We sell home appliances online under our own brand, and we need a robot vacuum cleaner for flats with hard floors and thin rugs. Many buyers keep pets, and most of our returns are for hair jams, weak batteries and parcel damage.

1. We expect 200,000 a year. Factory cost should be at most 45 US dollars, without dock and adapter.
2. It must clear crumbs and pet hair from open floor, and reach the dirt along skirting boards.
3. It runs under furniture with 90 mm of clear height. The rigid body is at most 340 mm across, and it can turn round wherever it fits.
4. It crosses door strips 5 mm high.
5. Suction is 1,000 Pa, running time 2 hours on a new battery, and travel at least 0.25 m/s. It holds at least 0.25 L of dirt.
6. It uses our present dock and adapter. The dock has two sprung contacts, 78.4 mm apart and 8 mm above the floor, 54 mm behind the face that the nose touches, and sends an infrared beacon. The adapter gives 19 V, 0.6 A through a 5.5 x 2.1 mm plug. A full charge takes at most 6 hours.
7. It must not fall down stairs or mark furniture.
8. Emptying takes no tools. Clearing hair and changing the battery take at most a cross-head screwdriver.
9. It weighs at most 2.5 kg, and works after 80 cm drops in its parcel.
10. It meets IEC 60335-2-2. Whatever encloses lithium cells or the main electronics is of flame class V-0.

The maker is an appliance contractor with moulding, pressing, machining, painting, board assembly and final assembly. Its suppliers cover castings, extrusions, rubber, springs, fasteners, textiles, cells and motors.

**Design reasoning**

**What the brief fixes**

The hard limits are 90 mm of height and 45 dollars. I budget 18 W on average, of which the fan takes 11. Two hours at 18 W needs 36 Wh, so I take four 18650 cells in series: 14.4 V x 2.6 Ah = 37.4 Wh. The worst drive case is a 5 mm strip met squarely. The worst handling case is the parcel drop, about 17 J at 2.2 kg.

**No roller in the mouth**

A driven roller brush lifts more from carpet, but it winds up hair and needs another motor, gears and bearings. On hard floors a plain mouth, about 70 x 22 mm with a soft lip behind it, is meant to do the work for less. Two side brushes feed it. Each reaches 82 mm from an axis 90 mm off centre, so the tips sweep 172 mm out, 20 mm beyond the bumper.

For finding its way, a scanning turret would have to fit into the 9 mm of height that remains, and it strains the price. I use a touch bumper, six infrared pairs and a wandering path.

**A round body turning about its own middle**

A square front reaches corners better, but it catches when it turns in a tight place. The body is round, 304 mm across the bumper, and the wheel axle lies 4 mm ahead of the centre. It therefore turns in a circle of about 305 mm.

From nose to tail come caster, battery, mouth, dust bin and fan. Only 20.8 mm is left for the battery between caster and mouth. Laid flat, a pack of two rows needs 38 mm. Stood on edge it is 19.2 mm thick and 38 mm high, and fits. Its weight ahead of the axle also loads the caster.

**Wheels that follow the floor**

Rigidly mounted wheels lose grip when the belly rides up on a strip. Each 64 mm wheel sits on a swing arm, which is also its gear case, and can drop 20 mm. A spring pulls with 5.6 N, 50 mm above the pivot. The axle is 52.5 mm behind it, so the tyre is pressed down with 5.3 N; at full drop the spring still pulls with 1.8 N. The robot's weight is greater and holds the arm against a rib in the housing. A hanging wheel trips a switch.

A brushed 370 motor drives three spur stages, 54:1. At 4,700 rpm the wheel turns at 87 rpm, or 0.29 m/s. With the current limited, the motor gives 14 mN m; x 54 x 0.7 = 0.53 N m, or 16.5 N at the tyre. Half the robot weighs 10.8 N, so the tyre slips first. If the wheel is jammed, the last gear's teeth carry 0.53 / 0.012 = 44 N. Over 4.8 mm of face at module 0.8, with a form factor of 0.3, that is 38 MPa, which acetal bears, as it yields at about 65. The nylon pinion in mesh with it takes the same force and yields at only about 45 MPa when moist, so its strength under repeated jams has to be worked out. The tyre's middle lies 1 mm outside the end of the 10 mm bronze bush, whose 0.03 mm of play lets the axle tip by less than 0.2°.

**Brush drives shared left and right**

One brush drive serves both sides. Three equal stages of 10 and 36 teeth give 46.7:1 and 150 rpm, with 0.023 N m running and 0.13 N m stalled. The controller stops a stalled brush. Both intermediate gears are the same acetal piece, so acetal runs on acetal. That saves a mould and has to prove its life.

**Air and dirt**

Air rises from the mouth through a flap into the bin, then through mesh, pleated filter and hood to the fan. A 54 mm impeller at 15,000 rpm has a tip speed of 42 m/s. About half of 1.2 x 42.4² gives 1,080 Pa. The bin is about 83 cm² in plan and 36.5 mm deep under the filter tray, which makes 0.30 L. Lid, bin and filter open by hand.

**Touch, edges and dock**

The bumper slides 4 mm on two sleeves, and two sprung levers report a hit to optical gates. Stopping 2.2 kg from 0.29 m/s within that stroke takes 23 N on average. Three sensors look down, at the nose and ahead of each wheel. The dock meets two nickel-plated steel pads, 22.4 x 19.3 mm, so it may arrive some 10 mm off to either side. A step-down charger takes the 19 V.

**Materials and processes**

At 200,000 a year nearly every shaped piece is injection moulded, with draft and few slides:
- Chassis, battery door and top shell are PC-ABS V0, since they enclose the cells and, except at its front and at their own openings, the board. So are pieces that close off the rest: bumper and bumper strips, fascia, lid, inlet duct, sensor housings and switch plate. Start button and infrared band are PC V0. Small fittings are plain ABS, which costs less.
- Gear cases, wheel housings and fan are glass-filled nylon, for stiffness. Wheel housings, gear covers, fan hood, volute and volute cover are of a V-0 grade, as they too close openings.
- Wheel gears alternate between acetal and nylon.
- The caster stem and wheel axles are cold headed, the charging pads stamped, and foam, felt and the rubber flap die cut.

Motors, cells, switches, connectors, pins, bushes and screws are bought.

**Wiring**

The main board lies flat at the front, with sockets round its edges. Leads to the rear pass outside the bin well through forks. Wheel and bumper leads have slack for their movement. The plugs of fan and jack fit no other socket, nor does that of the charging pads. It needs only two pins but has five, a number that no other lead has: a two-pin plug would fit the sockets of brushes and drop switches, and in a brush's it could lead the dock's 19 V to the cells past the charger. The pack's own plug lies just inside its door.

**Building and opening it**

Wheel arms, brush drives, fan, caster and bin are built on the bench. All but the bin go into the chassis first, most from above, followed by the board and its leads, the bin and the bumper. The top is lowered on and held by six screws from below. Bumper strips, battery, door and brushes come last. The owner pulls the caster out by hand, undoes two screws for the battery and one for each brush.

**Check against the brief**

1. Cost: not costed; a priced parts list has to show at most 45 dollars. The plain mouth, brushed drive motors, shared brush drive and bought switches serve it.
2. Crumbs, hair and skirting boards: the brushes reach 20 mm past the body; pick-up to be tested, on thin rugs too.
3. Height 81 mm of 90 and width 304 mm of 340: met. Turning: met in any gap from about 305 mm up, which is 1 mm more than the width.
4. Door strips: to be tested. The brush hubs and their screws are the lowest stiff parts, about 6 mm up, so 1 mm remains. A slow, square approach needs a tyre grip of 0.64.
5. Suction: to be tested, as the 1,080 Pa rests on an assumed fan coefficient. Running time: to be tested, as 37.4 / 18 = 2.1 hours leaves little in hand. Speed 0.29 m/s against 0.25: met. Dirt: the bin's volume is 0.30 L, but only about 0.18 L of it lies below the inlet, and 0.25 L would lie in the flap's way. The inlet must be raised or the bin enlarged before release, and filling it up is to be tested.
6. Dock and plug sizes: met, with pads 2 x 39.2 = 78.4 mm apart, 8 mm up and 54 mm behind the nose, and a 5.5 x 2.1 mm jack. Beacon: the bumper has an opening for a receiver; finding the dock is to be tested. Charging: 2.6 Ah / 0.6 A = 4.3 hours plus the final taper, to be tested.
7. Stairs and furniture: to be tested. No sensor looks down behind the wheels, so the controller backs only along the track on which the robot has just come forward. Set on the dock by hand, the robot has no such track: if the dock's 19 V comes while the wheels stand still, the controller doesn't back out, and the owner has to lift the robot off and start it on the open floor.
8. Tools: met, though hair wound up inside a wheel hub is reached only by unscrewing the body.
9. Mass: not shown, as 2.2 kg is only the budget; the pieces' masses must be added up against 2.5 kg. Parcel drops: to be tested, once the packing is designed.
10. Flame class: missed at four small holes in the chassis, which acetal fills: one of 10 mm for each brush drive's case, and one of 6 mm for each bumper sleeve. Acetal is hardly to be had in V-0, so another material, in which the brush shafts run as well, has to be worked out; the model doesn't have it. The brush shafts, which fill the middle 7 mm of the 10 mm holes, are of plain nylon. The class is also missed at the gear cases, of plain glass-filled nylon: with their covers they close off the window of about 20 x 26 mm that each wheel housing has in its roof for the arm's ears. Shafts and gear cases still need V-0 grades, which the model doesn't have either. The other mouldings that close off cells and board are V-0. In plain grades the class would also be missed at the front, where only the bumper closes off the main board, under the start button, and at the larger openings in chassis and top shell. The V-0 grades cost more, and whether the band lets enough infrared through is to be tested. Main switch and jack must be ordered with V-0 housings, which the parts list doesn't ask for yet. The standard itself is to be tested.

Smaller weak spots remain. The caster roller's hubs are held by only 0.08 mm of interference and may come loose once the roller is out of its fork, so they need a snap edge or a firmer fit. Their gate stubs are trimmed to less than 0.2 mm, as a roller pushed aside leaves only about 0.3 mm between the hubs' spokes and the fork.

design.py (build123d, millimetres) builds the pieces and their assembly, and ends with product, the parts list, where each made piece names the folder of its shop programs. Its other words: bodies: what moves as one, the first standing still; joins: how the copies of a body hold; joints: a tree, each at 0 in the pose drawn; stops: copies that meet at the end of a range; couples: gears, screws, belts and cables; followers: pushed along until they touch; rolls: how it runs on the floor; springs: their two ends; cables: drawn only; order: each copy with the way it comes from, and how far; show: about six seconds of the product at work; along: threaded on before the wire is fixed; bends: pressed aside as the other moves; limbs: a latch, tab or flap that bends as part of its piece; yearly: how many are made in a year; spec: the ratings, loads, sizes and flows of such a product; drives: what moves each axis. Part 1 of 4:

FILE: design.py
"""Robot vacuum cleaner, 300 x 81 mm: two driven wheels, a front caster, two side brushes and a plain suction mouth.

The nose points to -y. Left and right are as marked on the belly: left is -x.
"""

import functools
import math

from build123d import *


SIDES = (-1, 1)
WALL = 2.5  # chassis, top shell and lid
PANEL = 2  # doors, ducts and inner walls
DRAFT = 0.6
PLAY = 0.25  # round a moulded piece in its seat
RIB, LEAD_IN = 1.3, 0.3
ROOT_R, THIN_ROOT_R, GEAR_ROOT_R = 1, 0.75, 0.6  # inside corners: of walls, of thin walls, and beside a gear's tips
SHUT_OFF = 3  # edges along which the mould's halves shut on each other lean so far

# Thread-forming screws: thread, pilot hole, clearance hole, boss
SMALL, MEDIUM, LARGE = (2.2, 1.75, 2.5, 5), (2.6, 2.05, 2.9, 5.4), (2.9, 2.3, 3.2, 6)
PIN = 2  # gear, hinge and roller pins
GRIP = 0.01  # of a moulded hole on a knurled pin, whose ridges stand 0.1 higher than drawn
PIN_TIGHT, PIN_SEAT, PIN_FREE, PIN_FLOOR = PIN - GRIP, PIN + 0.05, PIN + 0.15, 0.9

# Chassis
HEIGHT = 81
BODY_R = 147
BELLY = 9  # ground clearance
KNEE_R = 117  # where the flat belly starts to rise
RIM_Z, SEAM_Z = 20, 27  # foot of the rim, and its joint with the top shell
NOSE_R = 136  # the belly's edge under the bumper
NOTCH = ((130, 2.4), (160, 14.4))  # the line on which the rear rim ends
FLANGE_Z, FLANGE_TOP = 21.5, 24
FLANGE_R = 145.8  # about the bumper's centre: room for the bumper to yaw when it is hit on a flank
LABEL_X, LABEL_FRONT, LABEL_REAR, LABEL_DEPTH = 44, 20.6, 59, 0.3  # recess for the rating label
SKID_Y, SKID_R = 98, 35.5
GROOVE_W, GROOVE_DEPTH, GROOVE_EDGE = 4.7, 2.2, 0.6
GROOVES = [((45.3, 86), (49.8, 118.3)), ((54.5, 80.5), (59.2, 113.7)), ((63.5, 73.3), (68.4, 108.3)), ((72.3, 64.5), (77.6, 102.2)), ((81, 53.3), (86.8, 94.8))]
REAR_SCREWS = [(s * x, y) for x, y in ((133.2, 33), (57.3, 123)) for s in SIDES]
FRONT_SCREWS = [(s * 67, -99.3) for s in SIDES]
REAR_WELL_D, REAR_WELL_Z = 9.3, 50
FRONT_WELL_D, FRONT_WELL_Z = 8.6, 42
GRILLE_BARS, GRILLE_PITCH, GRILLE_X, GRILLE_TOP = 9, 3, 36.3, 41  # exhaust at the tail
EXHAUST_X, EXHAUST_Y, SPOUT_GAP = (-10.5, 38), 130.6, 0.5  # the chamber that leads from the fan's spout to the grille
RIB_PITCH, RIB_Y, RIB_TOP, NOSE_RIB_TOP = 19, 50, 22, 30  # low ribs behind the bin well, higher ones in the nose
FAN_BAY, FAN_BAY_TOP = (-4 * RIB_PITCH, 2 * RIB_PITCH), 62
LANE_X, LANE_Z, FORK_X, FORK_Y = 78.8, 60, 3, 9  # the leads' way past the bin well

# Battery, 4S 18650 in two rows on edge, and its door
DOOR_X, DOOR_FRONT, DOOR_REAR = 67.5, -81.3, -55
DOOR_SCREWS = [(s * 47, -82.7) for s in SIDES]
DOOR_EAR_D, DOOR_EAR_Z = 9.4, 13
POCKET_X, POCKET_FRONT, POCKET_REAR, POCKET_TOP = 67.5, -79.8, -59, 56.5
POCKET_Y = (POCKET_FRONT + POCKET_REAR) / 2
PACK, PACK_Z = (133, 19.2, 38), 17.5  # with tabs, protection board and sleeve
HOOK_X, HOOK_W, HOOK_L, HOOK_TOP, DOOR_SWING = 60.5, 8, 3, 13.6, 25  # the door's rear hooks
PACK_LEAD_X, PACK_PAD_X, HATCH_X = 28, 50, 30  # the pack's lead, its foam pads, and the hatch over it
CHANNEL_X, CHANNEL_W = -24, 5.6  # the board's lead comes down the pocket's front wall to the door
PAD_X, PAD_Y, PAD_Z = 39.2, -99.5, 8  # charging pads
PAD_L, PAD_W, PAD_R, PAD_T = 22.4, 19.3, 2.5, 0.5
PAD_LEG_Y, PAD_LEG_W, PAD_FOLD = -1, 4, 2.4
BLADE_Y, BLADE_W, BLADE_H, BLADE_GRIP, BLADE_TIP = 5, 2.8, 11, 6.4, 0.6  # an upright tab to DIN 46244, 2.8 x 0.5
PAD_RELIEF = (0.6, 1.4)  # nicks beside each leg

# Suction mouth
MOUTH_X, MOUTH_FRONT, MOUTH_REAR = 35, -63.3, -41.5
PLATE_REAR = -28.5
PLATE_SCREWS = [(k * 24.7, -32) for k in (-1, 0, 1)]
LIP_Z, LIP_T, HORN_L, HORN_TOP = 1, 1.4, 2.5, 7.5
DUCT_Z, SILL_Z, LINTEL_Z = 17, 34, 47
DUCT_SCREWS = [(s * 41.5, -47) for s in SIDES]

# Caster
CASTER_Y, CASTER_WELL_R, CASTER_ROOF, CASTER_LIP = -105.5, 24, 31.3, 1.4
TURRET_R, TURRET_TOP, FORK_Z = 22.8, 28, 8
TRAIL, ROLLER_R, ROLLER_END_R, ROLLER_W = 9.5, 12, 9.6, 20
FIELD_W, FIELD_Z, ROLLER_BORE = 6, 2, 4.4  # the white fields that the motion sensor counts, and the seat of their hubs
FORK_SLOT_X, JAW_W, JAW_T, JAW_ROOT = 14.3, 2.2, 1.7, 16.4  # the front side of each slot for the roller's axle is a sprung jaw
JAW_Y, JAW_GAP, JAW_SKIN = TRAIL - 0.9, 1.2, 1.5  # its face over the axle, the gap that frees it, and the wall round that gap
STEM_D, STEM_Z, SOCKET_D, SOCKET_TOP = 4, 25, 4.3, 40
FINGER_W, FINGER_T, BARB_Z, BARB = 3, 1.4, 46.3, 0.3  # two fingers on the socket snap into the stem's groove

# Infrared sensors: x, y, height of the seat, direction. Three watch for cliffs; the last stands as high over one ring of the roller's white fields.
SENSORS = [(0, -136, FLANGE_TOP, 0), (-132.3, -37, FLANGE_TOP, 105), (132.3, -37, FLANGE_TOP, 75), ((FIELD_Z + ROLLER_W / 2) / 2, -95, FLANGE_TOP + 2 * ROLLER_R, 180)]
WINDOW_L, WINDOW_W, WINDOW_Z = 25.6, 5.6, 17.5
PANE_T, SENSOR_FOOT = 1, -5.2  # the windows, and the face that they stick to
SENSOR_EYE, WEDGE_L, WEDGE_ANGLE = 5, 5.6, 25  # emitter and receiver off the middle, and the prisms that turn their beams 15 degrees inward
SENSOR_H, SENSOR_EAR, SENSOR_LEAD, SENSOR_BOARD_T = 6, 18, -10.3, 1.2

# Wheels. Places on the swing arm are (y, z); depths count outward from the gear case's inboard face.
AXLE = (-4, 32)
TYRE_X, TYRE_W, TYRE_R, TREAD_DEPTH, TREAD_BARS = 106.5, 17, 32, 1.6, 36
RIM_R, RIM_KEYS, TYRE_STRETCH = 27.8, 6, 0.021
OPENING = [(87, -26.5, 1.5), (104.7, -26.5), (104.7, -38), (125, -38), (125, 33.5), (104.7, 33.5), (104.7, 16.5), (87, 16.5, 1.5)]
CASE_X, CASE_SEAM, CASE_W, CASE_WALL = 88, 5.5, 18, 1.8
PIVOT, PIVOT_D, THRUST, DROP = (-56.5, FLANGE_TOP), 3, 1.15, 22
WHEEL_STAGES = [(0.8, 12, 30), (0.6, 12, 48), (0.5, 10, 54)]  # module, pinion, wheel, from the axle to the motor: 54:1
WHEEL_BEARINGS = (120, 170, 228)  # direction from each shaft to the next
SHIFT = 0.4  # profile shift: plus on pinions, minus on wheels
FIRST_GEAR_W, SECOND_GEAR_W, OUTPUT_GEAR_W = 2.6, 6.1, 10.6  # depth at which each gear starts
FIRST_PIN_W, SECOND_PIN_W, GEAR_PIN_L = -0.2, 2.8, 16  # and each gear's pin
CASE_SCREWS, CASE_LUG_D = [(-20, 25.5), (7, 44), (-47.5, 54)], 7.2
EAR_TIP, EAR_ROOT, EAR_W = (-57, 74), (-52, 50), 7  # the arm's ears, for spring and drop switch
AXLE_D, AXLE_HEX, AXLE_SHOULDER, AXLE_L = 5.97, 5, 16.7, 21.9  # runs in a sintered bush 6 x 10 x 10
AXLE_HEAD_D, AXLE_HEAD_H, AXLE_THREAD, OUTPUT_GEAR_T = 8, 1.4, 6.5, 5.1
HUB_SEAT = 14  # where the axle's end meets the hub, from the tyre's inboard face
MOTOR_D, MOTOR_HOLES, MOTOR_BOSS = 24.4, 8.5, 6.4  # cans of sizes 370 and 300
MOTOR_BORE = MOTOR_BOSS + 0.1  # centres the boss, and passes the pinion's 6.3
WHEEL_MOTOR_L, BRUSH_MOTOR_L, FAN_MOTOR_L = 30.8, 12.3, 22
SWITCH_HINGE, SWITCH_T = (-5.4, 5.3), 5.8  # the drop switch
SWITCH_COM, SWITCH_NO, SWITCH_NC = -5.08, 0, 5.08  # its terminals, from the lever's hinge on
BAY = (86.6, 107.4, 125.4, -62.2, -38.4, 33.9)  # wheel bay: inboard, beside the pivot, outboard; front, ahead of the tyre, rear
HOUSING_TOP, HOUSING_CORNERS = 68.3, (5, 1.6)
WEIGHT_RIB = (102.2, 105)  # in the housing's roof, over the gear case and clear of the tyre
HOUSING_SCREWS = [(80.4, -8), (80.4, 26), (116, -44.6)]
SPRING_X, SPRING_END_Y, SPRING_D, SPRING_WIRE = 105, 1, 4.5, 0.5

# Side brushes
BRUSH_X, BRUSH_Y, BRUSH_R = 90, -87.3, 82
BRUSH_POSE = {-1: 46, 1: 20}
SCOOP_Z, BOSS_Z, BOSS_R, RECESS_Z, RECESS_R = 15, 12.5, 20, 16, 13.4
BRUSH_HUB_R, BRUSH_HUB_Z, BRUSH_HUB_TOP, BRUSH_SQUARE, BRUSH_SEAT = 12, 6, 12.2, 4.9, 9.5
ARM_Z, ARM_SLOPE, ARM_ROOT, ARM_END, ARM_W, ARM_T = 12, 17, 5.8, 27.5, 5, 3.6  # unbent, a tuft would end 12 under the floor
TUFT_T = 1.2
BRUSH_STAGE = (0.5, 10, 36)  # three times: 46.7:1
BRUSH_CLOSE, BRUSH_PLAY = 0.05, 0.1  # centres set close, and play on journal and pins: the contact ratio stays 1.2 with all play taken up
BRUSH_CASE_Z, BRUSH_CASE_TOP, BRUSH_CASE_R, BRUSH_SHAFT_D = 24.5, 39.5, 11.7, 7
BRUSH_TABS = [(s * 3, -7) for s in SIDES]  # the motor's terminals
BRUSH_GEAR_Z, BRUSH_PIN_Z = (26.6, 30.4), 23.2  # undersides of the two compound gears, and of their pins

# Bumper
BUMPER_Y, BUMPER_R, BUMPER_Z, BUMPER_TOP, BUMPER_LEAN, TRAVEL = -1, 152, 21, 78, 1.2, 4
BUMPER_WALL = 3.2  # above its foot
BEAD, BEAD_TOP, BEAD_ANGLE = 0.7, 26, 82  # the rubbing bead at its foot
FOOT_Z, FOOT_T, FOOT_X, GUSSET_X = FLANGE_TOP + 0.2, 2, 25, 72.3  # six feet set a load from above down on the chassis flange
BUMPER_END = ((120, -4.4), (160, 2.7))
STRIP_R, STRIP_Z = 142.3, 18.5
STRIP_SCREWS = [(34.3, -144.5), (111.5, -97), (148.1, -12)]
TAB_Z, TAB_W, SLEEVE_D = 44.8, 13, 5.6
BAND_Z, BAND_TOP, BAND_ANGLE, BAND_T = 52, 66, 54, 1.4  # infrared window
EYES = (-46, -31, -16, 0, 16, 31, 46)  # directions of the obstacle sensors and, in the middle, the dock receiver
ARC_Z, ARC_IN, ARC_OUT, ARC_ANGLE, ARC_SCREWS = 55, 134.5, 147, 51, (-38.5, -8, 8, 38.5)  # bumper board
EYE_R, EYE_SPREAD, HOLDER_W, HOLDER_H, HOLDER_WALL, HOLDER_PEG_R, HOLDER_PEG_D = 139.3, 1.2, 12.7, 5.5, 1.2, 144, 1.2  # each pair's leads, and its black holder
ARC_SOCKET, BUMPER_RIBS = 23.5, (58, 70, 82)
LEVER, LEVER_Z, LEVER_T, LEVER_ANGLE, LEVER_NOSE_R = (34, -127), 32, 3, 25, 3
FLAG, LEVER_ARM_W, LEVER_REST = (-2, 1), 5.6, 0.3  # the flag's edges from the gate's beam; the gap to the stop on which the lever waits for the bumper
FLAG_Y, LEVER_SPRING_Y, LEVER_SPRING_X, LEVER_SPRING_L, LEVER_SPRING_D, LEVER_WIRE = -106, -114, 39.5, 16, 4, 0.4

# Top shell, fascia and lid
DECK_R, DECK_Z, SHELL_NOSE_R, SHELL_RIBS = 138, HEIGHT - WALL, 131, (22, 50, 80)
NOSE_RIM_Z = BUMPER_TOP - 2 * WALL
SHELL_POSTS = [(s * 65, POCKET_FRONT) for s in SIDES]  # stand on the battery pocket
FASCIA_SCREWS, FASCIA_FOOT = [(s * x, y) for x, y in ((84, -80), (100, 70), (37.5, -87)) for s in SIDES], 72.5
FASCIA_FLOAT = 0.6  # each way, in the far seats
LID_Y, LID_R, LID_FRONT, TRAY_Z = 20, 100, -64, 76.2
LID_RELIEF_Y, LID_RELIEF_R = 18, 99.8  # the fascia's opening widens toward its front corners, where the rising lid sweeps past
HINGES, HINGE_W, HINGE_Y, HINGE_R, LID_OPEN = (12.5, 37.5), 17, -72, 3.8, 97
HINGE_Z, HINGE_END, HINGE_PIN_L = HEIGHT - HINGE_R, HINGES[-1] + HINGE_W / 2, 50
NECK_Z, LID_TAPER_Y, FASCIA_TAPER_Y = 76.6, -20, -110  # lid and fascia thicken toward the hinge
LATCH_Y, STRIKE_Z = 110, 71
TROUGH_Z = 73  # floor of the closed trough under the hinges
BUTTON_Y, BUTTON_D = -100, 25
BUTTON_SEAT, COLLAR_D, COLLAR_TOP = 75.6, 17, BUMPER_TOP  # the shell's seat under the button, and the collar that keeps spills out of its hole
PORT_ANGLE, PORT_R, PORT_W, PORT_H, ROCKER_X, JACK_X = 148, 141.3, 34, 17, -6.5, 8.5  # plate for main switch and jack

# Dust bin, 0.3 L
BIN_X, BIN_FRONT, BIN_REAR, BIN_CORNERS = 62.8, -25, 51.5, (22, 10)
BIN_Z, BIN_TOP, BIN_WALL, BIN_DRAFT, BIN_GAP = BELLY + WALL, 58.5, 2, 1, 1.4
WELL_TOP, INLET_X = 52, 31
BIN_GATE, DIMPLE_D, DIMPLE = (0, 13), 10, 0.7  # the stub of the bin's sprue stands in a dimple of the well's floor
FOAM_T, FOAM_GAP = 3, 2  # the seals of cover and filter: free, and squeezed
SEAL_Z, COVER_TOP, OUTLET_X, OUTLET_TOP = 60, 72.3, 30, 68.6
COVER_Z = SEAL_Z + FOAM_GAP
BIN_HINGE_X, BIN_HINGE_Y, KNUCKLE_R, COVER_OPEN = -67, 19, 2.6, 110
CATCH_X, CATCH_ROOT = 64.9, 69.5
FILTER_X, FILTER_FRONT, FILTER_REAR, FILTER_H = 48, -9.5, 41.5, 9
MESH_Z, MESH_T, LEDGE = 51.5, 0.3, 4
FILTER_Z = MESH_Z + MESH_T + FOAM_GAP
HANDLE_X, HANDLE_Y, HANDLE_L = 33, 13, 30
HANDLE_Z = COVER_TOP + KNUCKLE_R

# Fan
FAN = (-24, 96)
VOLUTE_Z, VOLUTE_TOP, FAN_MOTOR_Z, FAN_HOLES = 46, 60, 43, 9.5
IMPELLER_D, IMPELLER_Z, SHROUD_Z, SHROUD_T, EYE_D, VANES = 54, 49, 56.5, 1.2, 24, 9
FAN_MOUNTS, FAN_SEAT, SPACER_L = [(-41, -8), (49, -8), (5, 39.6)], 44.5, 5
BLEED_HOLES = [(-30, 0), (21, -24), (-21, -22)]
FAN_PORT_Y = 54.2
SPOUT_X, SPOUT_END = (20, 41), 36
STUD = (1.8, 3.4, 0.8)  # heat-staked studs: shank, and the head's diameter and height
VOLUTE_STUDS, HOOD_STUDS, HOOD_EAR_T = [(-33.3, 14.6), (-27.1, -25.7), (43.5, 6), (15.3, 29.9)], [(52.7, -25.5), (-12.4, -30), (-10.8, 15.4)], 1.5

# Main board
BOARD_Z, BOARD_T, BOARD_X, BOARD_FRONT, BOARD_REAR = 64.5, 1.6, 58, -120, -50
BOARD_SCREWS = [(s * x, y) for x, y in ((21, -103), (36, POCKET_Y)) for s in SIDES]
PH2, PH3, PH4, PH5, PH6, XH2, XH3, XH4 = (2, 2), (3, 2), (4, 2), (5, 2), (6, 2), (2, 2.5), (3, 2.5), (4, 2.5)  # JST headers with side entry: pins and pitch
HEADERS = {2: (7.6, 4.8), 2.5: (11.5, 6.1)}  # length and height, by pitch
PLUG_OUT, WIRE_Z = 2, 2.4
SOCKETS = {  # at the board's edge: header, x and y of the mouth, and the direction that it faces; the plugs of fan, jack and pads fit no other socket
    "left drop": (PH2, -42, BOARD_REAR, 90), "left wheel": (PH6, -30, BOARD_REAR, 90), "right wheel": (PH6, 30, BOARD_REAR, 90), "right drop": (PH2, 42, BOARD_REAR, 90),
    "switch": (XH2, -BOARD_X, -56, 180), "jack": (PH3, -BOARD_X, -65, 180), "left cliff": (PH4, -BOARD_X, -75, 180), "left brush": (PH2, -BOARD_X, BRUSH_Y, 180),
    "fan": (XH4, BOARD_X, -58, 0), "right cliff": (PH4, BOARD_X, -74, 0), "right brush": (PH2, BOARD_X, BRUSH_Y, 0),
    "pads": (PH5, -27, BOARD_FRONT, 270), "front cliff": (PH4, -15, BOARD_FRONT, 270), "bumper": (PH6, 0, BOARD_FRONT, 270), "caster": (PH4, 15, BOARD_FRONT, 270)}
PACK_SOCKET = (XH3, -4, -66, 180)  # under the board; its lead is plugged in on the bench, and ends at the door
PACK_COUPLER, COUPLER_Z = (XH3, 18, -71.5, 0), BELLY + 1.2  # that lead's socket for the pack's own plug: the pair lies just inside the door, and is pulled out to be parted


def polar(r, angle, at=(0, 0)):
    return at[0] + r * math.cos(math.radians(angle)), at[1] + r * math.sin(math.radians(angle))


def rise(run, angle):
    return run * math.tan(math.radians(angle))


def centres(stage):
    module, pinion, wheel = stage
    return module * (pinion + wheel) / 2


def dropped(point):
    """Where a point of the swing arm lies when the wheel hangs free."""
    y, z = point[0] - PIVOT[0], point[1] - PIVOT[1]
    return polar(math.hypot(y, z), math.degrees(math.atan2(z, y)) - DROP, PIVOT)


def bumper_radius(z):
    return BUMPER_R - rise(z - BUMPER_Z, BUMPER_LEAN)


def on_bumper(r, angle):
    """A place by its angle from the nose."""
    return polar(r, angle - 90, (0, BUMPER_Y))


def phases(turn, stages, bearings):
    """The angle of each shaft at which its pinion meshes with the wheel before it."""
    turns = [turn]
    for (_, pinion, wheel), way in zip(stages, bearings):
        turns.append(way + 180 + 180 / pinion - (turns[-1] - way) * wheel / pinion)
    return turns


SECOND_SHAFT = polar(centres(WHEEL_STAGES[0]), WHEEL_BEARINGS[0], AXLE)
FIRST_SHAFT = polar(centres(WHEEL_STAGES[1]), WHEEL_BEARINGS[1], SECOND_SHAFT)
MOTOR_SHAFT = polar(centres(WHEEL_STAGES[2]), WHEEL_BEARINGS[2], FIRST_SHAFT)
LOBES = [(AXLE, 15), (SECOND_SHAFT, 17.2), (FIRST_SHAFT, 16.3), (MOTOR_SHAFT, 13.8)]
MOTOR_TURN = WHEEL_BEARINGS[2] + 90
MOTOR_SCREWS = [polar(s * MOTOR_HOLES, MOTOR_TURN, MOTOR_SHAFT) for s in SIDES]
EAR_LOW = dropped(EAR_TIP)
EAR_LEAN = math.degrees(math.atan2(EAR_LOW[0] - dropped(EAR_ROOT)[0], EAR_LOW[1] - dropped(EAR_ROOT)[1]))
EAR_STOP_Y = EAR_LOW[0] + rise(HOUSING_TOP - EAR_LOW[1], EAR_LEAN) + EAR_W / 2 / math.cos(math.radians(EAR_LEAN))
DROP_SWITCH = (CASE_X + 6, EAR_LOW[0] + EAR_W / 2 + 6.1)
SPRING_START_Y, SPRING_EYE = EAR_TIP[0] + EAR_W / 2, (SPRING_END_Y + 2.8, EAR_TIP[1])
SPRING_L = SPRING_END_Y - SPRING_START_Y
MOTOR_GAP_TOP, MOTOR_GAP_REAR = FIRST_SHAFT[1] + 3, MOTOR_SHAFT[0] + 22  # the gap passes the motor and the first pin's boss over the whole drop
BRUSHES = [(s * BRUSH_X, BRUSH_Y) for s in SIDES]
BRUSH_BEARINGS = (60, 180, 300)
BRUSH_SHAFTS = [polar(centres(BRUSH_STAGE) - BRUSH_CLOSE, angle) for angle in (60, 120)]
BRUSH_EARS = [polar(15.5, angle) for angle in (-15, -90, 195)]
BRUSH_MOTOR_TURN = 30
BRUSH_MOTOR_SCREWS = [polar(s * MOTOR_HOLES, BRUSH_MOTOR_TURN) for s in SIDES]
LEVER_NOSE = on_bumper(bumper_radius(LEVER_Z + LEVER_T) - BUMPER_WALL - LEVER_NOSE_R, LEVER_ANGLE)
ANCHOR_EYE = (LEVER_SPRING_X + LEVER_SPRING_L + 2.2, LEVER_Z + LEVER_T / 2)
ARC_HOLES = [on_bumper(ARC_IN + 5.5, angle) for angle in ARC_SCREWS]
BUMPER_SOCKET = (PH6, *on_bumper(ARC_IN + 0.3, ARC_SOCKET), ARC_SOCKET + 90)
VANE = [polar(11, 0), polar(18.5, -30), polar(IMPELLER_D / 2 - 0.8, -52)]
VANE_STUDS = [polar(18.5, 360 * k / VANES - 30) for k in range(VANES) if k % 3]  # three pairs, evenly spaced
FAN_POSTS = [(FAN[0] + x, FAN[1] + y) for x, y in FAN_MOUNTS]
PORT = Plane((*polar(PORT_R, PORT_ANGLE), SEAM_Z + PORT_H / 2), x_dir=(*polar(1, PORT_ANGLE + 90), 0), z_dir=(*polar(1, PORT_ANGLE), 0)).location


# Sketches and features that all pieces use


def rect(x0, x1, y0, y1, r=0):
    with BuildSketch() as sketch:
        with Locations(((x0 + x1) / 2, (y0 + y1) / 2)):
            RectangleRounded(abs(x1 - x0), abs(y1 - y0), r) if r else Rectangle(abs(x1 - x0), abs(y1 - y0))
    return sketch.sketch


def disc(d, *places):
    with BuildSketch() as sketch:
        with Locations(*(places or [(0, 0)])):
            Circle(d / 2)
    return sketch.sketch


def slot(a, b, width):
    with BuildSketch() as sketch:
        SlotCenterPoint(((a[0] + b[0]) / 2, (a[1] + b[1]) / 2), b, width)
    return sketch.sketch


def outline(corners):
    """A polygon; a third number rounds that corner."""
    points = [c[:2] for c in corners]
    area = sum(a[0] * b[1] - b[0] * a[1] for a, b in zip(points, points[1:] + points[:1]))
    with BuildSketch() as sketch:
        Polygon(*(points if area > 0 else points[::-1]), align=None)
        for x, y, r in (c for c in corners if len(c) > 2):
            fillet(sketch.vertices().sort_by_distance((x, y, 0))[0], r)
    return sketch.sketch


def symmetric(half):
    return outline([*half, *((-c[0], *c[1:]) for c in reversed(half))])


def sector(r, half_angle):
    """A wedge toward the nose, from the bumper's centre."""
    return outline([(0, BUMPER_Y), on_bumper(r, half_angle), on_bumper(2 * r, 0), on_bumper(r, -half_angle)])


def both(sketch):
    """The sketch and its mirror image on the other side of the robot."""
    images = [face.mirror(Plane.YZ) for face in sketch.faces()]
    return sketch + [face if face.normal_at().Z > 0 else -face for face in images]


def union(sketches):
    first, *rest = sketches
    return first + rest


def prism(sketch, z0, z1, draft=DRAFT, mode=Mode.ADD):
    """An extrusion that has the sketch's size at z0 and narrows toward z1; a negative draft widens it."""
    solids = [Solid.extrude(face.moved(Pos(0, 0, z0)), (0, 0, z1 - z0)) for face in sketch.faces()]
    if draft:
        neutral = Plane((0, 0, z0), z_dir=(0, 0, z1 - z0))
        solids = [solid.draft([f for f in solid.faces() if abs(f.normal_at().Z) < 0.5], neutral, draft) for solid in solids]
    add(solids, mode=mode)


def pocket(sketch, z0, z1, draft=DRAFT):
    prism(sketch, z0, z1, draft, Mode.SUBTRACT)


def rounded(sketch, z0, z1, r, draft=DRAFT, mode=Mode.ADD):
    """A prism whose far end is rounded all round; cut away, it leaves a radius between floor and walls."""
    with BuildPart() as form:
        prism(sketch, z0, z1, draft)
        fillet(form.edges().group_by(Axis.Z)[-1 if z1 > z0 else 0], r)
    add(form.part, mode=mode)


def roots(part, z, way=1):
    """The edges at which walls stand on the floor at that height; with way -1, at which they hang from a roof."""
    floor = {edge for face in part.faces().filter_by(Plane.XY) if abs(face.center().Z - z) < 0.001 and face.normal_at().Z * way > 0 for edge in face.edges()}
    return [edge for face in part.faces() if max((corner.Z - z) * way for corner in face.vertices()) > 0.01 for edge in face.edges() if edge in floor]


def rooted(sketch, z0, z1, draft, within, r=ROOT_R):
    """A wall or post that runs into a shell and ends inside its skin, with a radius along its root."""
    with BuildPart() as wall:
        prism(sketch, z0, z1, draft)
        add(within, mode=Mode.INTERSECT)
    add(wall.part)
    fillet([edge for edge in edges(Select.NEW) if min(z0, z1) + 0.1 < edge.center().Z < max(z0, z1) - 0.1], r)


def parted(sketch, z0, widest, z1, mode=Mode.ADD):
    """An extrusion with draft both ways from a parting line."""
    with BuildPart() as form:
        prism(sketch, widest, z0)
        prism(sketch, widest, z1)
    add(form.part, mode=mode)


def turned(profile, at=(0, 0), mode=Mode.ADD):
    """A profile of (radius, z), revolved about an upright axis."""
    plane = Plane((*at, 0), x_dir=(0, 1, 0), z_dir=(1, 0, 0))
    revolve(plane * outline(profile), Axis((*at, 0), (0, 0, 1)), mode=mode)


def along_x(sketch, x0, x1, mode=Mode.ADD):
    """A sketch in (y, z), extruded across the robot."""
    extrude(Plane.YZ.offset(x0) * sketch, abs(x1 - x0), dir=(x1 - x0, 0, 0), mode=mode)


def along_y(sketch, y0, y1, mode=Mode.ADD):
    """A sketch in (x, z), extruded along the robot."""
    extrude(Plane.XZ.offset(-y0) * sketch, abs(y1 - y0), dir=(0, y1 - y0, 0), mode=mode)


def bosses(screw, places, tip, root):
    prism(disc(screw[3], *places), tip, root, -DRAFT)


def pilots(screw, places, mouth, floor):
    pocket(disc(screw[1], *places), mouth, floor)


def holes(d, places, z0, z1):
    pocket(disc(d, *places), z0, z1, 0)


def bores(d, places, mouth, end, draft=0):
    """Holes for pins, shafts and bushes, with a lead-in at the mouth."""
    way = math.copysign(LEAD_IN, end - mouth)
    pocket(disc(d, *places), mouth, end, draft)
    for at in places:
        turned([(0, mouth), (d / 2 + LEAD_IN, mouth), (d / 2 - LEAD_IN, mouth + 2 * way), (0, mouth + 2 * way)], at, Mode.SUBTRACT)


def studs(places, root, grip, staked):
    """Studs through a piece of that thickness: with their heads, or as moulded."""
    d, head, high = STUD
    tail = high * (head / (d - 2 * rise(grip + 2 * high, DRAFT))) ** 2  # as much as fills the head
    prism(disc(d, *places), root, root + grip + (0 if staked else tail))
    if staked:
        prism(disc(head, *places), root + grip, root + grip + high, 0)


def mirrored(part, plane=Plane.YZ):
    with BuildPart() as image:
        add(part)
        mirror(about=plane, mode=Mode.REPLACE)
    return image.part


def teeth(module, count, shift):
    """An involute spur gear, 20 degrees, with a tooth on +x and a tenth of a module of backlash."""
    pitch, pressure = module * count / 2, math.radians(20)
    base, root, tip = pitch * math.cos(pressure), pitch - module * (1.25 - shift), pitch + module * (1 + shift - 0.1 * (shift > 0))
    thickness = module * (math.pi / 2 + 2 * shift * math.tan(pressure) - 0.1)

    def involute(r):
        angle = math.acos(min(base / r, 1))
        return math.tan(angle) - angle

    def half(r):
        return math.degrees(thickness / 2 / pitch + involute(pitch) - involute(r))

    foot, lines = max(base, root), []
    for middle in (360 * k / count for k in range(count)):
        for way in SIDES:
            lines.append(Edge.make_three_point_arc(*(polar(r, middle + way * half(r)) for r in (foot, (foot + tip) / 2, tip))))
            if foot > root:
                lines.append(Edge.make_line(polar(root, middle + way * half(foot)), polar(foot, middle + way * half(foot))))
        lines.append(Edge.make_line(polar(tip, middle - half(tip)), polar(tip, middle + half(tip))))
        lines.append(Edge.make_line(polar(root, middle + half(foot)), polar(root, middle + 360 / count - half(foot))))
    with BuildSketch() as sketch:
        make_face(lines)
    return sketch.sketch


def pinion_teeth(stage):
    return teeth(stage[0], stage[1], SHIFT)


def wheel_teeth(stage):
    return teeth(stage[0], stage[2], -SHIFT)


def hexagon(flats):
    return outline([polar(flats / math.sqrt(3), 60 * k) for k in range(6)])


# Chassis


def front_half(inset=0):
    """The plan of all that lies ahead of the rear rim's ends."""
    return symmetric([*((x, y + 1.08 * inset) for x, y in NOTCH), (NOTCH[1][0], -170)])


@functools.cache
def dish(inset):
    """The round belly and rim, inset from the outside."""
    top, rim = HEIGHT if inset else SEAM_Z, BODY_R - 0.1 - inset
    with BuildPart() as form:
        turned([(0, BELLY + inset), (KNEE_R - 0.18 * inset, BELLY + inset, 40 - inset), (rim, RIM_Z + 0.7 * inset, 3.5 - inset), (rim + rise(top - RIM_Z, 0.8), top), (0, top)])
    return form.part


@functools.cache
def tub(inset):
    """The belly with its rear skid, its step under the bumper and the scoops for the brushes."""
    with BuildPart() as form:
        add(dish(inset))
        skid = SKID_R - 0.8 * inset
        turned([(0, BELLY + inset), (skid, BELLY + inset), (skid + 2.5, RIM_Z + inset), (0, RIM_Z + inset)], (0, SKID_Y))
        pocket(front_half(inset) - disc(2 * (NOSE_R - inset)), BELLY, HEIGHT + 1)
        for s in SIDES:
            edge = 37 + 0.24 * inset
            scoop = [(0, 0), (0, SCOOP_Z + inset), (edge - 13, SCOOP_Z + inset, 10 + inset), (edge, BELLY - 0.5 + inset), (edge, 0)]
            turned(scoop, (s * BRUSH_X, BRUSH_Y), Mode.SUBTRACT)
    return form.part


def door_plan(grow=0):
    leaf = rect(-DOOR_X - grow, DOOR_X + grow, DOOR_FRONT - grow, DOOR_REAR + grow, 1.5 + grow)
    tongue = rect(-13.7 - grow, 13.7 + grow, -90, DOOR_FRONT + 1)
    return leaf + disc(DOOR_EAR_D + 2 * grow, *DOOR_SCREWS) + tongue


def plate_plan(grow=0):
    return symmetric([(53 + grow, DOOR_REAR + PLAY - 2 * grow), (47 + grow, PLATE_REAR + grow, 9 + grow)])


def lip_plan(grow):
    """The funnel inside the rubber lip, grown outward."""
    return symmetric([(43.7 + 1.6 * grow, DOOR_REAR - 3), (MOUTH_X + 1 + 1.1 * grow, -46 + 0.3 * grow), (MOUTH_X - 0.3 + 0.85 * grow, MOUTH_REAR + grow)])


def pocket_plan(grow=0):
    return rect(-POCKET_X - grow, POCKET_X + grow, POCKET_FRONT - grow, POCKET_REAR + grow, 2 + grow)


def channel_plan(grow=0):
    return rect(CHANNEL_X - CHANNEL_W / 2 - grow, CHANNEL_X + CHANNEL_W / 2 + grow, DOOR_FRONT - grow, POCKET_FRONT + 4, 0.8 + grow)


def at_hooks(grow, front, rear):
    return both(rect(HOOK_X - HOOK_W / 2 - grow, HOOK_X + HOOK_W / 2 + grow, front, rear))


def bin_plan(grow=0, ends=0):
    x, front, rear = BIN_X + grow + ends, BIN_FRONT - grow, BIN_REAR + grow
    near, far = (corner + 0.59 * grow + ends for corner in BIN_CORNERS)
    return symmetric([(x - near, front, 4 + grow), (x, front + near, 4 + grow), (x, rear - far, 4 + grow), (x - far, rear, 4 + grow)])


def bay_plan(grow=0, corner=1, others=1):
    inboard, middle, outboard, front, step, rear = BAY
    r = others + grow
    return outline([(inboard - grow, front - grow, r), (middle + grow, front - grow, r), (middle + grow, step - grow), (outboard + grow, step - grow, r),
                    (outboard + grow, rear + grow, corner + grow), (inboard - grow, rear + grow, r)])


def housing_ears(d):
    """The three screw ears of a wheel housing, each running into its wall."""
    ways = (0, 0, 90)
    return union(slot(at, polar(4, way, at), d) for at, way in zip(HOUSING_SCREWS, ways)) - bay_plan(1)


def at_sensor(sensor):
    x, y, _, angle = sensor
    return Pos(x, y) * Rot(0, 0, angle)


def sensor_ear(sensor):
    return polar(SENSOR_EAR, sensor[3], sensor[:2])


def window_plan(grow=0):
    return rect(-WINDOW_L / 2 - grow, WINDOW_L / 2 + grow, -WINDOW_W / 2 - grow, WINDOW_W / 2 + grow, 2 + grow)


def brush_posts(side):
    """The three screws of a brush drive, the inboard one last."""
    return [(side * (BRUSH_X + x), BRUSH_Y + y) for x, y in BRUSH_EARS]


def groove_plan(grow=0):
    return both(union(slot(a, b, GROOVE_W + 2 * grow) for a, b in GROOVES))


def fan_bay_walls():
    return union(rect(x - PANEL / 2, x + PANEL / 2, RIB_Y + RIB_PITCH - PANEL / 2, BODY_R) for x in FAN_BAY)


def exhaust_walls(lead=0):
    """Three walls round the fan's spout and the grille; chassis and top shell each carry their part."""
    (left, right), half = EXHAUST_X, RIB / 2
    return union([rect(left - half, right, EXHAUST_Y - half, EXHAUST_Y + half), rect(left - half, left + half, EXHAUST_Y, BODY_R), rect(right - half, right + half, EXHAUST_Y - half - lead, BODY_R)])


def at_spout(grow, thickness):
    return rect(FAN[0] + SPOUT_X[0] - PANEL - grow, FAN[0] + SPOUT_X[1] + PANEL + grow, EXHAUST_Y - thickness / 2, EXHAUST_Y + thickness / 2)


def rib_grid():
    """Square cells behind the bin well, with room for the fan's motor and for the switch."""
    p, half = RIB_PITCH, RIB / 2
    lines = [rect(k * p - half, k * p + half, RIB_Y - half, BODY_R) for k in range(-6, 7)] + [rect(-BODY_R, BODY_R, RIB_Y + k * p - half, RIB_Y + k * p + half) for k in range(5)]
    rooms = [rect(half - 3 * p, -half, RIB_Y + p + half, RIB_Y + 4 * p - half), rect(-BODY_R, -5 * p - half, RIB_Y + half, RIB_Y + 3 * p - half)]
    return (union(lines) & disc(2 * BODY_R - 12)) - rooms - bin_plan(BIN_GAP + 1.2)


def nose_ribs():
    """They tie the caster well, the posts and the bumper's screw wells to the battery pocket."""
    half, (well_x, well_y) = RIB / 2, FRONT_SCREWS[1]
    lines = [rect(x - half, x + half, -NOSE_R, POCKET_FRONT - 1) for x in (LEVER[0], ANCHOR_EYE[0])] + [rect(20, well_x, y - half, y + half) for y in (well_y - 4.7, well_y - 2 - RIB_PITCH)]
    return both(union(lines)) & disc(2 * NOSE_R - 6)


def tail_fittings():
    """The screw wells, posts and ribs behind the bin well."""
    with BuildPart() as inside:
        prism(groove_plan(WALL), BELLY, SEAM_Z)
        add(Pos(0, 0, GROOVE_DEPTH + WALL) * dish(0), mode=Mode.SUBTRACT)
        prism(disc(REAR_WELL_D + 3.2, *REAR_SCREWS), BELLY, REAR_WELL_Z + WALL + 1.5)
        pocket(disc(LARGE[3] + 0.5, *REAR_SCREWS), REAR_WELL_Z + WALL + 1.5, REAR_WELL_Z + WALL, 5)
        holes(LARGE[2], REAR_SCREWS, REAR_WELL_Z, REAR_WELL_Z + WALL)
        prism(exhaust_walls(3), SEAM_Z, BELLY, -DRAFT)
        prism(at_spout(0.3, RIB), VOLUTE_Z - SPOUT_GAP, BELLY, -DRAFT)
        bosses(LARGE, FAN_POSTS, FAN_SEAT, BELLY)
        prism(rib_grid(), RIB_TOP, BELLY, -DRAFT)
        pilots(LARGE, FAN_POSTS, FAN_SEAT, FAN_SEAT - 20)
        add(tub(PANEL), mode=Mode.INTERSECT)
    return inside.part


def battery_fittings():
    """The battery pocket, the ledges for the door and the inlet plate, and the seat for the duct."""
    with BuildPart() as inside:
        prism(pocket_plan(PANEL) + channel_plan(1.8), BELLY + PANEL, POCKET_TOP + PANEL)
        prism(rect(-DOOR_X - WALL, DOOR_X + WALL, DOOR_FRONT - 2, DOOR_REAR + 2, 3), BELLY, DOOR_EAR_Z, 0)
        prism(both(rect(DOOR_X - 14, DOOR_X + WALL, DOOR_FRONT - 2, DOOR_REAR - 4, 3)), BELLY, RIM_Z)
        prism(symmetric([(55.5, DOOR_REAR), (49, BIN_FRONT - BIN_GAP - 0.5)]), BELLY, DOOR_EAR_Z, 0)
        prism(disc(DOOR_EAR_D + 4, *DOOR_SCREWS), BELLY, DOOR_EAR_Z + PANEL)
        bosses(SMALL, DOOR_SCREWS, RIM_Z + 2, BELLY)
        prism(both(rect(MOUTH_X, MOUTH_X + PANEL, DOOR_REAR + PLAY, BIN_FRONT - 3)), DUCT_Z, BELLY, -DRAFT)
        prism(both(slot(DUCT_SCREWS[1], (MOUTH_X + 3.2, DUCT_SCREWS[1][1]), MEDIUM[3])), DUCT_Z, BELLY, -DRAFT)
        bosses(MEDIUM, BOARD_SCREWS[2:], BOARD_Z, POCKET_TOP)
        pilots(MEDIUM, BOARD_SCREWS[2:], BOARD_Z, POCKET_TOP + 1)
        pilots(SMALL, DUCT_SCREWS, DUCT_Z, BELLY + PANEL + 0.9)
        pilots(SMALL, DOOR_SCREWS, DOOR_EAR_Z, RIM_Z + 0.5)
        add(tub(PANEL), mode=Mode.INTERSECT)
    return inside.part


def door_notches():
    """Room in the pocket's rear wall for the door's hooks and for its lip at the mouth."""
    with BuildPart() as notches:
        prism(at_hooks(0.6, POCKET_REAR - 2, DOOR_REAR + PLAY), BELLY + PANEL, HOOK_TOP + 0.6, SHUT_OFF)
        prism(rect(-MOUTH_X - 3.8, MOUTH_X + 3.8, POCKET_REAR - 2, DOOR_REAR + PLAY), DUCT_Z, BELLY + PANEL, -SHUT_OFF)
    return notches.part


def socket_bore():
    """The caster's socket from its mouth up to the barbs, as (radius, z)."""
    r, barb = SOCKET_D / 2, STEM_D / 2 - BARB
    return [(r + rise(SOCKET_TOP - CASTER_ROOF, DRAFT), CASTER_ROOF), (r - rise(BARB_Z - 1 - SOCKET_TOP, DRAFT), BARB_Z - 1), (barb, BARB_Z - 0.3), (barb, BARB_Z + 0.3)]


def finger_plan():
    return rect(-SOCKET_D, SOCKET_D, CASTER_Y - FINGER_W / 2, CASTER_Y + FINGER_W / 2)


def caster_fingers():
    """Two fingers stand on the socket of the caster's stem. Their barbs slope both ways, so that a pull of about 20 N takes the caster out."""
    r, top = SOCKET_D / 2, BARB_Z + 1.4
    with BuildPart() as fingers:
        turned([(0, SOCKET_TOP), (r + FINGER_T, SOCKET_TOP), (r + FINGER_T - 0.15, top), (r + 0.2, top), (r + 0.15, BARB_Z + 0.9), socket_bore()[-1], (0, BARB_Z + 0.3)], (0, CASTER_Y))
        prism(finger_plan(), SOCKET_TOP, top, SHUT_OFF, Mode.INTERSECT)
    return fingers.part


def nose_fittings():
    """The caster's fingers, the sensors' seats, and the ribs and posts at the front."""
    levers, anchor, sensor = [(s * LEVER[0], LEVER[1]) for s in SIDES], LEVER_SPRING_X + LEVER_SPRING_L, SENSORS[3]
    with BuildPart() as inside:
        prism(nose_ribs(), NOSE_RIB_TOP, BELLY, -DRAFT)
        add(caster_fingers())
        prism(at_sensor(sensor) * window_plan(1.6), sensor[2], CASTER_ROOF, -DRAFT)
        bosses(SMALL, [sensor_ear(sensor)], sensor[2] + SENSOR_H - PANEL, CASTER_ROOF)
        prism(union(at_sensor(cliff) * window_plan(1.9) for cliff in SENSORS[:3]), FLANGE_TOP, BELLY, -DRAFT)
        bosses(MEDIUM, BOARD_SCREWS[:2], BOARD_Z, CASTER_ROOF)
        pilots(MEDIUM, BOARD_SCREWS[:2], BOARD_Z, BOARD_Z - 18)
        bosses(MEDIUM, [brush_posts(s)[2] for s in SIDES], BRUSH_CASE_TOP - PANEL, BELLY)
        # lever pivots, rest stops and spring anchors
        rest = LEVER[0] + LEVER_ARM_W / 2 + LEVER_REST
        prism(both(rect(rest, rest + RIB, FLAG_Y - 3.5, FLAG_Y + 2)), LEVER_Z + LEVER_T, BELLY, -DRAFT)
        prism(disc(6.4, *levers), LEVER_Z, BELLY, -DRAFT)
        prism(disc(4.8, *levers), LEVER_Z, LEVER_Z + LEVER_T + 0.3, 0)
        pilots(SMALL, levers, LEVER_Z + LEVER_T + 0.3, RIM_Z)
        prism(both(rect(anchor, anchor + 5, LEVER_SPRING_Y - 0.9, LEVER_SPRING_Y + 0.9)), LEVER_Z + 4.5, BELLY, -DRAFT)
        along_y(both(disc(1.8, ANCHOR_EYE)), LEVER_SPRING_Y - 2, LEVER_SPRING_Y + 2, Mode.SUBTRACT)
        add(tub(PANEL), mode=Mode.INTERSECT)
    return inside.part


def flange_plan():
    """The flange on which the bumper slides, clear of the bumper's screw bosses."""
    plan = disc(2 * (BUMPER_R - 3), (0, BUMPER_Y + TRAVEL + 0.5)) & disc(2 * FLANGE_R, (0, BUMPER_Y))
    plan &= front_half(1) & symmetric([(150, -160), (150, -22), (142.3, -17), (142, -1), (139.3, 6), (139.3, 8)])
    return plan - disc(2 * (NOSE_R - 1)) - both(union(slot(at, (at[0], at[1] + TRAVEL + 1.5), 6) for at in STRIP_SCREWS[:2]))


def flanged_tub():
    """The belly as a shell, with a radius on both sides of the wall that rises to the bumper's flange."""
    with BuildPart() as shell:
        add(tub(0))
        add(tub(WALL), mode=Mode.SUBTRACT)
        fillet(shell.edges().sort_by_distance((0, WALL - NOSE_R, WINDOW_Z))[0], ROOT_R)
        pocket(front_half(0.3), FLANGE_TOP, HEIGHT, 0)
        prism(flange_plan(), FLANGE_Z, FLANGE_TOP, 0)
        fillet(shell.edges().sort_by_distance((0, -NOSE_R, FLANGE_Z))[0], ROOT_R)
        pocket(rect(-9, 9, -144.7, -141.1) - [slot((s * 10, -144.9), (-s * 10, -140.9), 0.8) for s in SIDES], FLANGE_Z, FLANGE_Z + 1.2, 0)  # crossed ribs at the nose
    return shell.part


def bay_fittings():
    """The corner of each wheel bay that lies by the nose, and the ears for the housing's screws."""
    with BuildPart() as inside:
        prism(both((bay_plan(PANEL) & rect(BAY[1] - 1, BODY_R, BAY[4] - PANEL, BAY[4] + 18)) + housing_ears(LARGE[3])), FLANGE_TOP, BELLY, -DRAFT)
        add(tub(PANEL), mode=Mode.INTERSECT)
    return inside.part


def bay_foot():
    """The rest of a wheel bay's outline."""
    y = BAY[4] + 14.4
    with BuildSketch() as plan:
        add(bay_plan(PANEL) - rect(BAY[1] + PANEL, BODY_R, -BODY_R, y))
        fillet(plan.vertices().filter_by_position(Axis.Y, y - 1, y + 1), 1.5 * ROOT_R)
    return plan.sketch


def well_plan():
    """The foot of the bin well, with the two ribs that carry the leads' forks."""
    grow = rise(LANE_Z + 4 - BELLY, DRAFT)
    with BuildSketch() as plan:
        add(bin_plan(BIN_GAP + 2.7))
        add(both(rect(BIN_X, LANE_X + FORK_X + grow, FORK_Y - RIB / 2 - grow, FORK_Y + RIB / 2 + grow)))
        fillet([corner for corner in plan.vertices() if abs(corner.Y - FORK_Y) < 2 and abs(corner.X) < LANE_X], 1.5 * ROOT_R)
    return plan.sketch

def walled_tub():
    """The belly with the walls that stand on it."""
    skin, (inboard, middle, _, front, _, rear) = tub(PANEL), BAY
    with BuildPart() as bay:  # its inner radius runs along the two pieces of floor beside the opening
        prism(bay_plan(), FLANGE_TOP, BELLY)
        add(tub(WALL), mode=Mode.INTERSECT)
        with BuildPart(mode=Mode.SUBTRACT):
            prism(rect(inboard - 1, OPENING[1][0] - 1, front - 1, rear + 1), BELLY, BIN_Z + THIN_ROOT_R, 0)
            rounded(bay_plan(), FLANGE_TOP, BIN_Z, THIN_ROOT_R, mode=Mode.SUBTRACT)
    with BuildPart() as shell:
        add(flanged_tub())
        # wheel bays, with a gap for each motor and saddles for the pivot pins
        for face in both(bay_foot()).faces():
            rooted(face, FLANGE_TOP, BELLY, -DRAFT, skin)
        # bin well, and a fork for the leads on each side
        rooted(well_plan(), BELLY, WELL_TOP, DRAFT, skin)
        prism(both(rect(LANE_X - FORK_X, LANE_X + FORK_X, FORK_Y - RIB / 2, FORK_Y + RIB / 2)), LANE_Z + 4, WELL_TOP, -DRAFT)
        # the fan's bay, the ribs behind the switch plate, the caster well with its socket, and the front screw wells
        rooted((fan_bay_walls() & disc(2 * BODY_R - 11)) - rect(0, BODY_R, EXHAUST_Y - 2, BODY_R), FAN_BAY_TOP, BELLY, -DRAFT, skin)
        rooted(Rot(0, 0, PORT_ANGLE) * union(rect(PORT_R - 14, PORT_R - 2.4, s * 19.5 - 0.8, s * 19.5 + 0.8) for s in SIDES), SEAM_Z + PORT_H, BELLY, -DRAFT, skin)
        rooted(disc(2 * (CASTER_WELL_R + PANEL), (0, CASTER_Y)), BELLY, CASTER_ROOF + WALL, DRAFT, skin)
        rooted(disc(STEM_D + 4.6, (0, CASTER_Y)), SOCKET_TOP, CASTER_ROOF, -DRAFT, skin)
        rooted(disc(FRONT_WELL_D + 3.6, *FRONT_SCREWS), BELLY, FRONT_WELL_Z + WALL, DRAFT, skin)
        bores(SLEEVE_D + 0.2, FRONT_SCREWS, FRONT_WELL_Z, FRONT_WELL_Z + WALL)
        add(bay_fittings())
        add([bay.part, mirrored(bay.part)], mode=Mode.SUBTRACT)
        pocket(both(rect(inboard - 3, inboard + 0.5, MOTOR_SHAFT[0] - 10, MOTOR_SHAFT[0] + 17)), FLANGE_TOP, 17.5)
        pilots(LARGE, [(s * x, y) for s in SIDES for x, y in HOUSING_SCREWS], FLANGE_TOP, 15.8)
        along_x(disc(PIVOT_D + PLAY, PIVOT), -middle - 3, middle + 3, Mode.SUBTRACT)
        pocket(both(rect(LANE_X - 1.7, LANE_X + 1.7, 0, 2 * FORK_Y)), LANE_Z - 1.5, LANE_Z + 4, -DRAFT)
        rounded(bin_plan(BIN_GAP + rise(WELL_TOP - BIN_Z, BIN_DRAFT)), WELL_TOP, BIN_Z, ROOT_R, BIN_DRAFT, Mode.SUBTRACT)
        pocket(disc(DIMPLE_D, BIN_GATE), BIN_Z, BIN_Z - DIMPLE, 60)
        guides = [rect(BIN_X + 0.3, BIN_X + 3, y, y + 2) for y in (2, 34)] + [rect(44, 46, BIN_REAR + 0.3, BIN_REAR + 3)]
        prism(both(union(guides)), BIN_Z - 0.5, 28, BIN_DRAFT)
    return shell.part


def window_rims():
    """The rims of the cliff windows, and the bosses for their sensors."""
    with BuildPart() as rims:
        prism(union(at_sensor(sensor) * window_plan(1.8) for sensor in SENSORS[:3]) - disc(2 * (NOSE_R - 1.5)), WINDOW_Z, FLANGE_TOP, -DRAFT)
        bosses(SMALL, [sensor_ear(sensor) for sensor in SENSORS[:3]], FLANGE_TOP + SENSOR_H - PANEL, FLANGE_TOP - 1)
    return rims.part


def brush_bosses():
    with BuildPart() as boss:
        for at in BRUSHES:
            turned([(0, BOSS_Z), (BOSS_R - 0.8, BOSS_Z, 2), (BOSS_R - 0.2, SCOOP_Z + 2), (0, SCOOP_Z + 2)], at)
        prism(disc(2 * (NOSE_R - 0.7)), BOSS_Z, SCOOP_Z + 2, -8, Mode.INTERSECT)
        prism(disc(2 * (RECESS_R + 1.8), *BRUSHES), BOSS_Z, FLANGE_TOP, -DRAFT)
        bosses(MEDIUM, [at for s in SIDES for at in brush_posts(s)[:2]], BRUSH_CASE_TOP - PANEL, FLANGE_TOP - 1)
    return boss.part


def exhaust_grille():
    with BuildSketch() as bar:
        add(rect(BODY_R - WALL + 0.1, BODY_R - 0.1, -1.7, 1.7))
        chamfer(bar.vertices(), 0.4)
    with BuildPart() as grille:
        prism(union(Rot(0, 0, 90 + GRILLE_PITCH * (k - GRILLE_BARS // 2)) * bar.sketch for k in range(GRILLE_BARS)), SEAM_Z, GRILLE_TOP)
    return grille.part


def inlet_ramp():
    """The floor of the rising duct."""
    back = BIN_FRONT - BIN_GAP - 1
    with BuildPart() as ramp:
        along_x(outline([(MOUTH_REAR, BELLY + PANEL), (MOUTH_REAR, BELLY + 3.5), (-32.5, SILL_Z, 4), (back, SILL_Z), (back, BELLY + PANEL)]), -40, 40)
        with BuildPart(mode=Mode.INTERSECT):
            prism(rect(-MOUTH_X + 0.1, MOUTH_X - 0.1, -60, 0), DUCT_Z, SILL_Z)
            prism(rect(-MOUTH_X - 1, MOUTH_X + 1, -60, 0), BELLY, DUCT_Z, 0)
    return ramp.part


def ramp_hollow():
    with BuildPart() as hollow:
        along_x(outline([(MOUTH_REAR + 2.2, BELLY), (MOUTH_REAR + 2.2, BELLY + 3.5), (-32, SILL_Z - 4), (-29.4, SILL_Z - 4), (-29.1, BELLY)]), -40, 40)
        prism(rect(-MOUTH_X + PANEL, MOUTH_X - PANEL, -60, 0), BELLY, SILL_Z, mode=Mode.INTERSECT)
        fillet([edge for edge in hollow.edges() if edge.center().Z > BELLY + 3.6 or edge.center().Z > BELLY and edge.length < 4], ROOT_R)
        pocket(union(slot(at, (at[0], at[1] + 5), SMALL[3]) for at in PLATE_SCREWS), BELLY + PANEL, SILL_Z, -DRAFT)
    return hollow.part


def pad_seats():
    """The raised fields that carry the charging pads and lead them onto the dock."""
    x0, x1, rear = PAD_X - PAD_L / 2 - 0.9, PAD_X + PAD_L / 2 + 0.9, PAD_Y + PAD_W / 2 + 0.5
    with BuildPart() as seats:
        turned([(0, PAD_Z + PAD_T), (122, PAD_Z + PAD_T, 8), (NOSE_R - 0.2, 15.2), (NOSE_R - 0.2, RIM_Z), (0, RIM_Z)])
        prism(both(outline([(x0, rear, 3), (x1, rear, 3), (x1, -117, 18), (57, -127), (25.6, -137), (x0, -117, 60)])), PAD_Z, RIM_Z, -18, Mode.INTERSECT)
        add(dish(1), mode=Mode.SUBTRACT)
    return seats.part


def belly_grooves():
    with BuildPart() as slots:
        prism(groove_plan(), BELLY - 1, RIM_Z + 2, 2)
        add(Pos(0, 0, GROOVE_DEPTH) * dish(0), mode=Mode.SUBTRACT)
    with BuildPart() as grooved:
        add(dish(0))
        add(slots.part, mode=Mode.SUBTRACT)
        chamfer([edge for edge in grooved.edges(Select.NEW) if dish(0).shell().distance_to(edge @ 0.5) < 0.01], GROOVE_EDGE)
    return dish(0) - grooved.part


def caster_well():
    """Its profile, with a rounded mouth."""
    mouth = CASTER_WELL_R + 0.1
    return [(0, BELLY - 1), (mouth + 2, BELLY - 1), (mouth + 2, BELLY - 0.1), (mouth, BELLY + 0.1, CASTER_LIP), (CASTER_WELL_R - 0.4, CASTER_ROOF, 1), (0, CASTER_ROOF)]


def make_chassis():
    with BuildPart() as chassis:
        add(walled_tub())
        pocket(door_plan(PLAY) + plate_plan(PLAY), BELLY - 1, BELLY + PANEL, 0)
        pocket(door_plan(PLAY) - disc(2 * CASTER_WELL_R + 8, (0, CASTER_Y)), BELLY - 1, RIM_Z, 0)
        for feature in (pad_seats, window_rims, brush_bosses, nose_fittings, battery_fittings, inlet_ramp):
            add(feature())

        with BuildPart(mode=Mode.SUBTRACT):  # sensor windows, brush recesses, caster well, front screw wells and the slots for the pads' legs and tabs
            for sensor in SENSORS:
                prism(at_sensor(sensor) * window_plan(), sensor[2], FLANGE_TOP - 12 if sensor[2] == FLANGE_TOP else CASTER_ROOF - 0.3, -DRAFT)
                prism(disc(SMALL[1], sensor_ear(sensor)), sensor[2] + SENSOR_H - PANEL, sensor[2] - 1.5)
            prism(disc(2 * RECESS_R, *BRUSHES), BOSS_Z, RECESS_Z, 3)
            rounded(disc(2 * RECESS_R - 2.6, *BRUSHES), FLANGE_TOP, RECESS_Z + PANEL, ROOT_R)
            prism(both(Pos(*BRUSHES[1]) * disc(5.4, *BRUSH_SHAFTS)), FLANGE_TOP, FLANGE_Z, 0)
            prism(disc(BRUSH_SHAFT_D + 3.4, *BRUSHES), RECESS_Z, RECESS_Z + PANEL, 0)
            prism(disc(MEDIUM[1], *brush_posts(-1), *brush_posts(1)), BRUSH_CASE_TOP - PANEL, FLANGE_TOP + 1)
            turned(caster_well(), (0, CASTER_Y))
            turned([(0, CASTER_ROOF), *socket_bore(), (0, BARB_Z + 0.3)], (0, CASTER_Y))
            prism(disc(FRONT_WELL_D, *FRONT_SCREWS), BELLY, FRONT_WELL_Z)
            legs = [(s * (PAD_L / 2 - 0.5), PAD_LEG_Y, PAD_LEG_W / 2) for s in SIDES] + [(PAD_L / 2 - 0.5, BLADE_Y, BLADE_W / 2)]
            prism(union(Pos(s * PAD_X + x, PAD_Y + y) * rect(-0.6, 0.6, -half - 0.2, half + 0.2) for s in SIDES for x, y, half in legs), PAD_Z, BELLY + WALL + 1)

        with BuildPart(mode=Mode.SUBTRACT):  # battery pocket with its hatch, its channel and the windows for the door's hooks, mouth, wheel openings and label
            rounded(pocket_plan(), BELLY + PANEL, POCKET_TOP, ROOT_R)
            prism(rect(-HATCH_X, HATCH_X, POCKET_FRONT + 1.2, POCKET_REAR - 1.2, 2), POCKET_TOP - ROOT_R, POCKET_TOP + PANEL, 0)
            prism(channel_plan(), BELLY + PANEL, POCKET_TOP + PANEL)
            add(door_notches())
            prism(at_hooks(0.5, DOOR_REAR, DOOR_REAR + HOOK_L + 1), BELLY + WALL, DOOR_EAR_Z + 0.1, 0)
            prism(rect(-LABEL_X, LABEL_X, LABEL_FRONT, LABEL_REAR, 2), BELLY, BELLY + LABEL_DEPTH, 0)
            prism(disc(DOOR_EAR_D + 0.4, *DOOR_SCREWS), BELLY, DOOR_EAR_Z)
            prism(rect(-MOUTH_X, MOUTH_X, DOOR_REAR - 1, MOUTH_REAR), BELLY, DOOR_EAR_Z + 0.1, 0)
            add(ramp_hollow())
            prism(disc(SMALL[1], *PLATE_SCREWS), BELLY + PANEL, RIM_Z + 4)
            prism(rect(-MOUTH_X - 0.1, MOUTH_X + 0.1, BIN_FRONT - 6, BIN_FRONT), WELL_TOP, SILL_Z)
            prism(both(outline(OPENING)), BELLY - 0.1, RIM_Z)

        add([tail_fittings(), exhaust_grille()])
        add(belly_grooves(), mode=Mode.SUBTRACT)
        pocket(disc(REAR_WELL_D, *REAR_SCREWS), BELLY + 4, REAR_WELL_Z)
    return chassis.part


def coupler_plan(grow):
    header, x, y, _ = PACK_COUPLER
    half, length, _ = header_sizes(header)
    return rect(x - length - grow, x + PLUG_OUT + grow, y - half - grow, y + half + grow, grow)
